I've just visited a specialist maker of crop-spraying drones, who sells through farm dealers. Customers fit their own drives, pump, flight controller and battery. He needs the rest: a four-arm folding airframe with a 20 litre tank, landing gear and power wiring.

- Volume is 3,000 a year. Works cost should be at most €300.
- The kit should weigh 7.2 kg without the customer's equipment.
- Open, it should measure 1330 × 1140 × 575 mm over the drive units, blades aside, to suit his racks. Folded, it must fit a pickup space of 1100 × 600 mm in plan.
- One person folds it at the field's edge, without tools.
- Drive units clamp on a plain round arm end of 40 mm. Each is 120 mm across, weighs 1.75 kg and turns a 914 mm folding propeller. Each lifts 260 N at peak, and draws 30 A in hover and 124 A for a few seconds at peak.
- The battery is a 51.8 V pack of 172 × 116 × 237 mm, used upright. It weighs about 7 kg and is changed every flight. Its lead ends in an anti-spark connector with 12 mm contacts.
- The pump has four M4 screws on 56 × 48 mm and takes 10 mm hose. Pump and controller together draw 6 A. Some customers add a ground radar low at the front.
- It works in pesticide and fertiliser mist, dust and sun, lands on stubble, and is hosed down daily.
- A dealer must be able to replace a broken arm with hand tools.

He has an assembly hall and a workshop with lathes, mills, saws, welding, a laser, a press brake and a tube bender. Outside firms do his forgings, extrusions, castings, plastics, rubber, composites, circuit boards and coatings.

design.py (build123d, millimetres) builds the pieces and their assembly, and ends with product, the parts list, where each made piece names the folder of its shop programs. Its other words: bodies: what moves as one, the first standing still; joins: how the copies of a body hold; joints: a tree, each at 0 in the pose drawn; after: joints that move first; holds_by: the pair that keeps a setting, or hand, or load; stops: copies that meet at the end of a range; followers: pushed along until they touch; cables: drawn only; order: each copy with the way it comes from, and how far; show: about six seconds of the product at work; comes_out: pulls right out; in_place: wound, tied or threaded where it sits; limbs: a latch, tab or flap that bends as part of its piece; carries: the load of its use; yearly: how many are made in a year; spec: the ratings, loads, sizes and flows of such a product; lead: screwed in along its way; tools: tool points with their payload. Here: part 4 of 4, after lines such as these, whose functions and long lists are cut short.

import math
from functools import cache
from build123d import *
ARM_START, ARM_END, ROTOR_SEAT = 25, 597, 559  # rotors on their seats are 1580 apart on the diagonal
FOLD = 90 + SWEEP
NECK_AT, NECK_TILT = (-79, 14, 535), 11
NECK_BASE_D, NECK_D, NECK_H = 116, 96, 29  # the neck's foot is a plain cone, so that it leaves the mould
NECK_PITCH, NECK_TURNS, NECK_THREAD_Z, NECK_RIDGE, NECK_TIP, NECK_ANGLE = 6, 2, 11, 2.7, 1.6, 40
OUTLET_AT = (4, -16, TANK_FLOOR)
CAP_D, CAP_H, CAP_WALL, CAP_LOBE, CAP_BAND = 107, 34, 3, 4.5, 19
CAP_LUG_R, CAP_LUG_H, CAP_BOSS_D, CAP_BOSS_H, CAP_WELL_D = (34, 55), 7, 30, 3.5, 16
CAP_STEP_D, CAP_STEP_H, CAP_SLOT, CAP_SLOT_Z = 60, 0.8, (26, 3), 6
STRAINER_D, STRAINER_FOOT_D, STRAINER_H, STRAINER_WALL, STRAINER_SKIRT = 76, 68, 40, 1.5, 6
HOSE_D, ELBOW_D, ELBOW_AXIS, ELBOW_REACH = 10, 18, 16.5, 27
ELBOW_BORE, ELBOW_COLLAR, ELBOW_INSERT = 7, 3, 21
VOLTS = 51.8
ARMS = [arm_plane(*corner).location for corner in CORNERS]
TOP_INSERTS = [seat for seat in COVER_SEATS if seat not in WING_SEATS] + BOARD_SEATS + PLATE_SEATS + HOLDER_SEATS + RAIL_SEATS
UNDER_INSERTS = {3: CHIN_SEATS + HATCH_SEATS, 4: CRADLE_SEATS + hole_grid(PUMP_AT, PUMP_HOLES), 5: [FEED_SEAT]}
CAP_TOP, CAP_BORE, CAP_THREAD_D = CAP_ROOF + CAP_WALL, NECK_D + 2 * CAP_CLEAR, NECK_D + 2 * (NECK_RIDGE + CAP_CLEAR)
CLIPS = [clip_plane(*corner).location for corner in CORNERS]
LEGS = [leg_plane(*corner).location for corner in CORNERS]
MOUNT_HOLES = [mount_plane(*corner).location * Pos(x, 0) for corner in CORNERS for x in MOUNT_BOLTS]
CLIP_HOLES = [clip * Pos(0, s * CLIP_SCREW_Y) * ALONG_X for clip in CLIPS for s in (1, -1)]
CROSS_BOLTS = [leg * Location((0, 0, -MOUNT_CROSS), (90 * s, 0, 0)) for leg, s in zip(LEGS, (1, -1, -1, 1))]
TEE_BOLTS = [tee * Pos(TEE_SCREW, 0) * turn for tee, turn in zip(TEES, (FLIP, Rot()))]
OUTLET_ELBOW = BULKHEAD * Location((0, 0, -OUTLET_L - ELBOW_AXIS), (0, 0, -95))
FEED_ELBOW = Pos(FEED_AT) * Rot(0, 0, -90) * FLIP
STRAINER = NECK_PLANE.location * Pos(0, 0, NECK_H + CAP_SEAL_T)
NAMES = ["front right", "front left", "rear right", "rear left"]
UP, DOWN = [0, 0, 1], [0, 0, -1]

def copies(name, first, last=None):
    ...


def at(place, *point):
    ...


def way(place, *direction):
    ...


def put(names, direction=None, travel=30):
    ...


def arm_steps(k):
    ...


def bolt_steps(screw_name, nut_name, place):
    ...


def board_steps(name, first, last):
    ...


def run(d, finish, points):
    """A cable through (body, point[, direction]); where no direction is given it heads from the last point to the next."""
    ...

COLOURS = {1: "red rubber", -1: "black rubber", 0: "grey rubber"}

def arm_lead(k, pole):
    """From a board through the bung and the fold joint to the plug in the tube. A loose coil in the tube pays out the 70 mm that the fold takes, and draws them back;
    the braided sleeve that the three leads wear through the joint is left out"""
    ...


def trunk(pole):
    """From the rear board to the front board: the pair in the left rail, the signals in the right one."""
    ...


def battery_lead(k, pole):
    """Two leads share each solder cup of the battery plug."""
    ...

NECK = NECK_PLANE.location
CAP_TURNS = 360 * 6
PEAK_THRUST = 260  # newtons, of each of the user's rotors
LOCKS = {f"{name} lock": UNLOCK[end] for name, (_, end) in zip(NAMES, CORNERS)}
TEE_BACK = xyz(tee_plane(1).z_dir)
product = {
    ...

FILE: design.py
    # One rail: 51.8 V (58.8 V full) from the user's 14-cell pack. An arm draws 30 A in hover and 124 A at peak thrust, for a few seconds; pump and controller add 6 A.
    # The kit has no motors, brakes, encoders or stop button; pulling the battery plug cuts all power.
    # The pack's own electronics protect its cells; the lines to the rotors have no fuse, as one that blew would drop the aircraft.
    # QS12 battery plug (126 A in hover, 502 A peak) - two 8 AWG pairs, each with a QS8 - rear board - QS8 and 8 AWG pair in the left rail (66 A, 254 A peak) - front board.
    # Each board - QS8 and 10 AWG pair (30 A, 124 A peak) - its two arms - a QS8 in each tube's end, for the user's speed controller.
    # Front board - 10 A fuse - XT30 for the user's pump, whose leads leave by the right grommet; 3 A fuse - XT30 for the flight controller, so that a stalled pump can't stop it.
    # Both are ceramic cartridges that break 10 kA at 125 V DC; a short draws about 1.1 kA.
    # Throttle signals: controller socket on the front board - lead in the right rail - rear board; each board - a signal lead in each of its arms.
    # Their ground meets minus on the front board only, and each arm's return passes a fusible 22 ohm resistor: it carries under 50 mA at peak thrust.
    # The user's camera lead passes the left grommet and the hole in the chin.
    "cables": [
        *[arm_lead(k, pole) for k in range(4) for pole in COLOURS],
        *[trunk(pole) for pole in COLOURS],
        *[battery_lead(k, pole) for k in range(2) for pole in (1, -1)],
        # The hose from the outlet to the feed elbow, where the user's pump is plugged in
        run(HOSE_D, "clear", [("frame", at(OUTLET_ELBOW, ELBOW_REACH - ELBOW_INSERT, 0, 0), way(OUTLET_ELBOW, 1, 0, 0)), ("frame", at(OUTLET_ELBOW, ELBOW_REACH + 4, 0, 0), way(OUTLET_ELBOW, 1, 0, 0)),
                              ("frame", (-7, -97, 130), (-0.08, -0.15, 1)), ("frame", at(FEED_ELBOW, 0, 0, ELBOW_REACH + 20), UP), ("frame", at(FEED_ELBOW, 0, 0, ELBOW_REACH - ELBOW_INSERT), UP)]),
        # The cap's tether; the loops at its ends, which let the cap turn, are left out
        run(3, "black rubber", [("cap", at(NECK, -CAP_BOSS_D / 2, 0, CAP_TOP + CAP_STEP_H + 1.6), way(NECK, -1, 0, 0)), ("cap", at(NECK, -CAP_D / 2, 0, CAP_TOP + CAP_STEP_H + 1.6), way(NECK, -1, 0, 0)),
                                ("frame", at(NECK, -CAP_D / 2 - 21, 0, CAP_TOP / 2), way(NECK, 0, 0, -1)), ("frame", at(NECK, -NECK_D / 2 - 1, 0, 0), way(NECK, 1, 0, 0))]),
    ],
    "order": [
        put("Main frame-1"),
        put(copies("Insert M3", len(TOP_INSERTS)), UP, 10),
        put(copies("Insert M3", len(TOP_INSERTS) + 1, len(TOP_INSERTS + UNDER_INSERTS[3])) + copies("Insert M4", len(UNDER_INSERTS[4])) + ["Insert M5-1"], DOWN, 10),
        *[put(f"Insert M4-{k}", way(place, 0, 0, 1), 10) for k, place in enumerate(CLIP_HOLES, len(UNDER_INSERTS[4]) + 1)],
        put(copies("Grommet", 2), DOWN, 7),
        *board_steps("Front board", 1, 3), *board_steps("Rear board", 4, 8), put("Controller plate-1", UP, 60), put(copies("Board screw", 12), UP, 15),
        *[put(f"Arm clip-{k}", way(place, 1, 0, 0), 20) for k, place in enumerate(CLIPS, 1)],
        *[put(f"Clip screw-{k}", way(place, 0, 0, 1), 15) for k, place in enumerate(CLIP_HOLES, 1)],
        *[step for k in range(1, 5) for step in arm_steps(k)],
        put("Brace-1", DOWN, 60), put(copies("Bracket screw", 8) + copies("Long bracket screw", 8), DOWN, 50),
        {"group": "landing gear", "steps": [
            put("Crossbar-1"), put(["Tee half B-1", "Tee half A-2"], [-v for v in TEE_BACK], 20), put(["Right skid-1", "Left skid-1"], TEE_BACK, 20), put(["Tee half A-1", "Tee half B-2"], TEE_BACK, 20),
            *[step for k, place in enumerate(TEE_BOLTS, 1) for step in bolt_steps(f"Tee screw-{k}", f"Leg nut-{k}", place)],
            *[put(f"Leg mount-{k}", way(leg, 0, 0, 1), 45) for k, leg in enumerate(LEGS, 1)],
            *[step for k, place in enumerate(CROSS_BOLTS, 1) for step in bolt_steps(f"Leg screw-{k}", f"Leg nut-{k + 2}", place)]]},
        put("@landing gear", DOWN, 140),
        *[put(f"Mount nut-{k}", way(place, (-1) ** k, 0, 0), 25) for k, place in enumerate(MOUNT_HOLES, 1)],
        put(copies("Mount washer", 8), UP, 70), put(copies("Mount screw", 8), UP, 70),
        put("Battery cradle-1", DOWN, 30), put(copies("Underside screw", 4), DOWN, 15), {"put": copies("Battery strap", 2), "in_place": "threaded"},
        put("Plug holder-1", UP, 30), put("Battery plug-1", UP, 30), put("Plug clamp-1", UP, 30), put(copies("Holder screw", 2), UP, 20), put(copies("Power plug", 8), UP, 20),
        {"group": "hatch", "steps": [put("Hatch-1"), put("Hatch seal-1", UP, 10)]}, put("@hatch", DOWN, 10), put(copies("Hatch screw", 2), DOWN, 12),
        put("Chin cover-1", DOWN, 20), put(copies("Cover screw", 11, 14), DOWN, 50),
        put(copies("Rail gasket", 2), UP, 20), put("Rail cover-1", UP, 60), put(copies("Bracket screw", 9, 14) + copies("Short bracket screw", 6), UP, 40), put(copies("Rail screw", 6), UP, 15),
        {"group": "tank", "steps": [
            put("Tank-1"), {"group": "outlet", "steps": [put("Bulkhead fitting-1"), put("Outlet seal-1", DOWN, 30)]},
            {"put": ["@outlet"], "path": [[0, 0, 30], [-10, NECK_AT[1] - OUTLET_AT[1], 0], way(NECK, 0, 0, 480)]}, put("Outlet nut-1", DOWN, 25), put("Outlet elbow-1", DOWN, 15),
            {"group": "strainer", "steps": [put("Strainer-1"), put("Strainer screen-1", way(NECK, 0, 0, 1), 70), put("Strainer seal-1", way(NECK, 0, 0, -1), 70)]},
            put("@strainer", way(NECK, 0, 0, 1), 70)]},
        put("@tank", UP, 400),
        put("Tank retainer-1", [1, 0, 0], 40), put("Tank retainer-2", [-1, 0, 0], 40), put(copies("Underside screw", 5, 8), DOWN, 15),
        {"group": "feed", "steps": [put("Feed elbow-1"), put("Feed clip-1", UP, 20)]}, put("@feed", [0, -1, 0], 30), put("Feed washer-1", DOWN, 10), put("Feed screw-1", DOWN, 15),
        put(["Canopy gasket-1", "Tail gasket-1"], UP, 60),
        put("Tail cover-1", UP, 70), put("Plug cover-1", UP, 20), put("Canopy-1", [0, -0.2, 1], 120), put(copies("Cover screw", 10), UP, 25),
        {"group": "cap", "steps": [put("Filler cap-1"), put("Vent-1", way(NECK, 0, 0, -1), 10), put("Cap seal-1", way(NECK, 0, 0, -1), 40)]},
        {**put("@cap", way(NECK, 0, 0, 1), 40), "lead": NECK_PITCH, "at": list(NECK_AT)},
    ],
    "show": [
        {"move": LOCKS, "seconds": 1},
        {"move": {f"{name} fold": FOLD for name in NAMES}, "seconds": 1.8},
        {"move": {"filler": CAP_TURNS}, "seconds": 0.7},
        {"move": {"filler": 0}, "seconds": 0.7},
        {"move": {f"{name} fold": 0 for name in NAMES}, "seconds": 1.8},
        {"move": {name: 0 for name in LOCKS}, "seconds": 1},
    ],
    "carries": [{"on": ["Tank-1"], "newtons": 200}, {"on": ["Battery cradle-1"], "newtons": 70}],  # 20 litres, and the user's pack
    "spec": {
        "grams": 7200, "size": [1330, 1140, 575], "volts": VOLTS,
        "loads": [{"on": f"Arm tube-{k}", "newtons": PEAK_THRUST, "way": UP, "at": at(arm, ROTOR_SEAT, 0, 0)} for k, arm in enumerate(ARMS, 1)],
        "flows": [{"of": "water", "bar": 0.05, "in": at(STRAINER, 0, 0, -STRAINER_H - 8), "out": at(OUTLET_ELBOW, ELBOW_REACH - 3, 0, 0), "bore": 6.5}],
    },
}
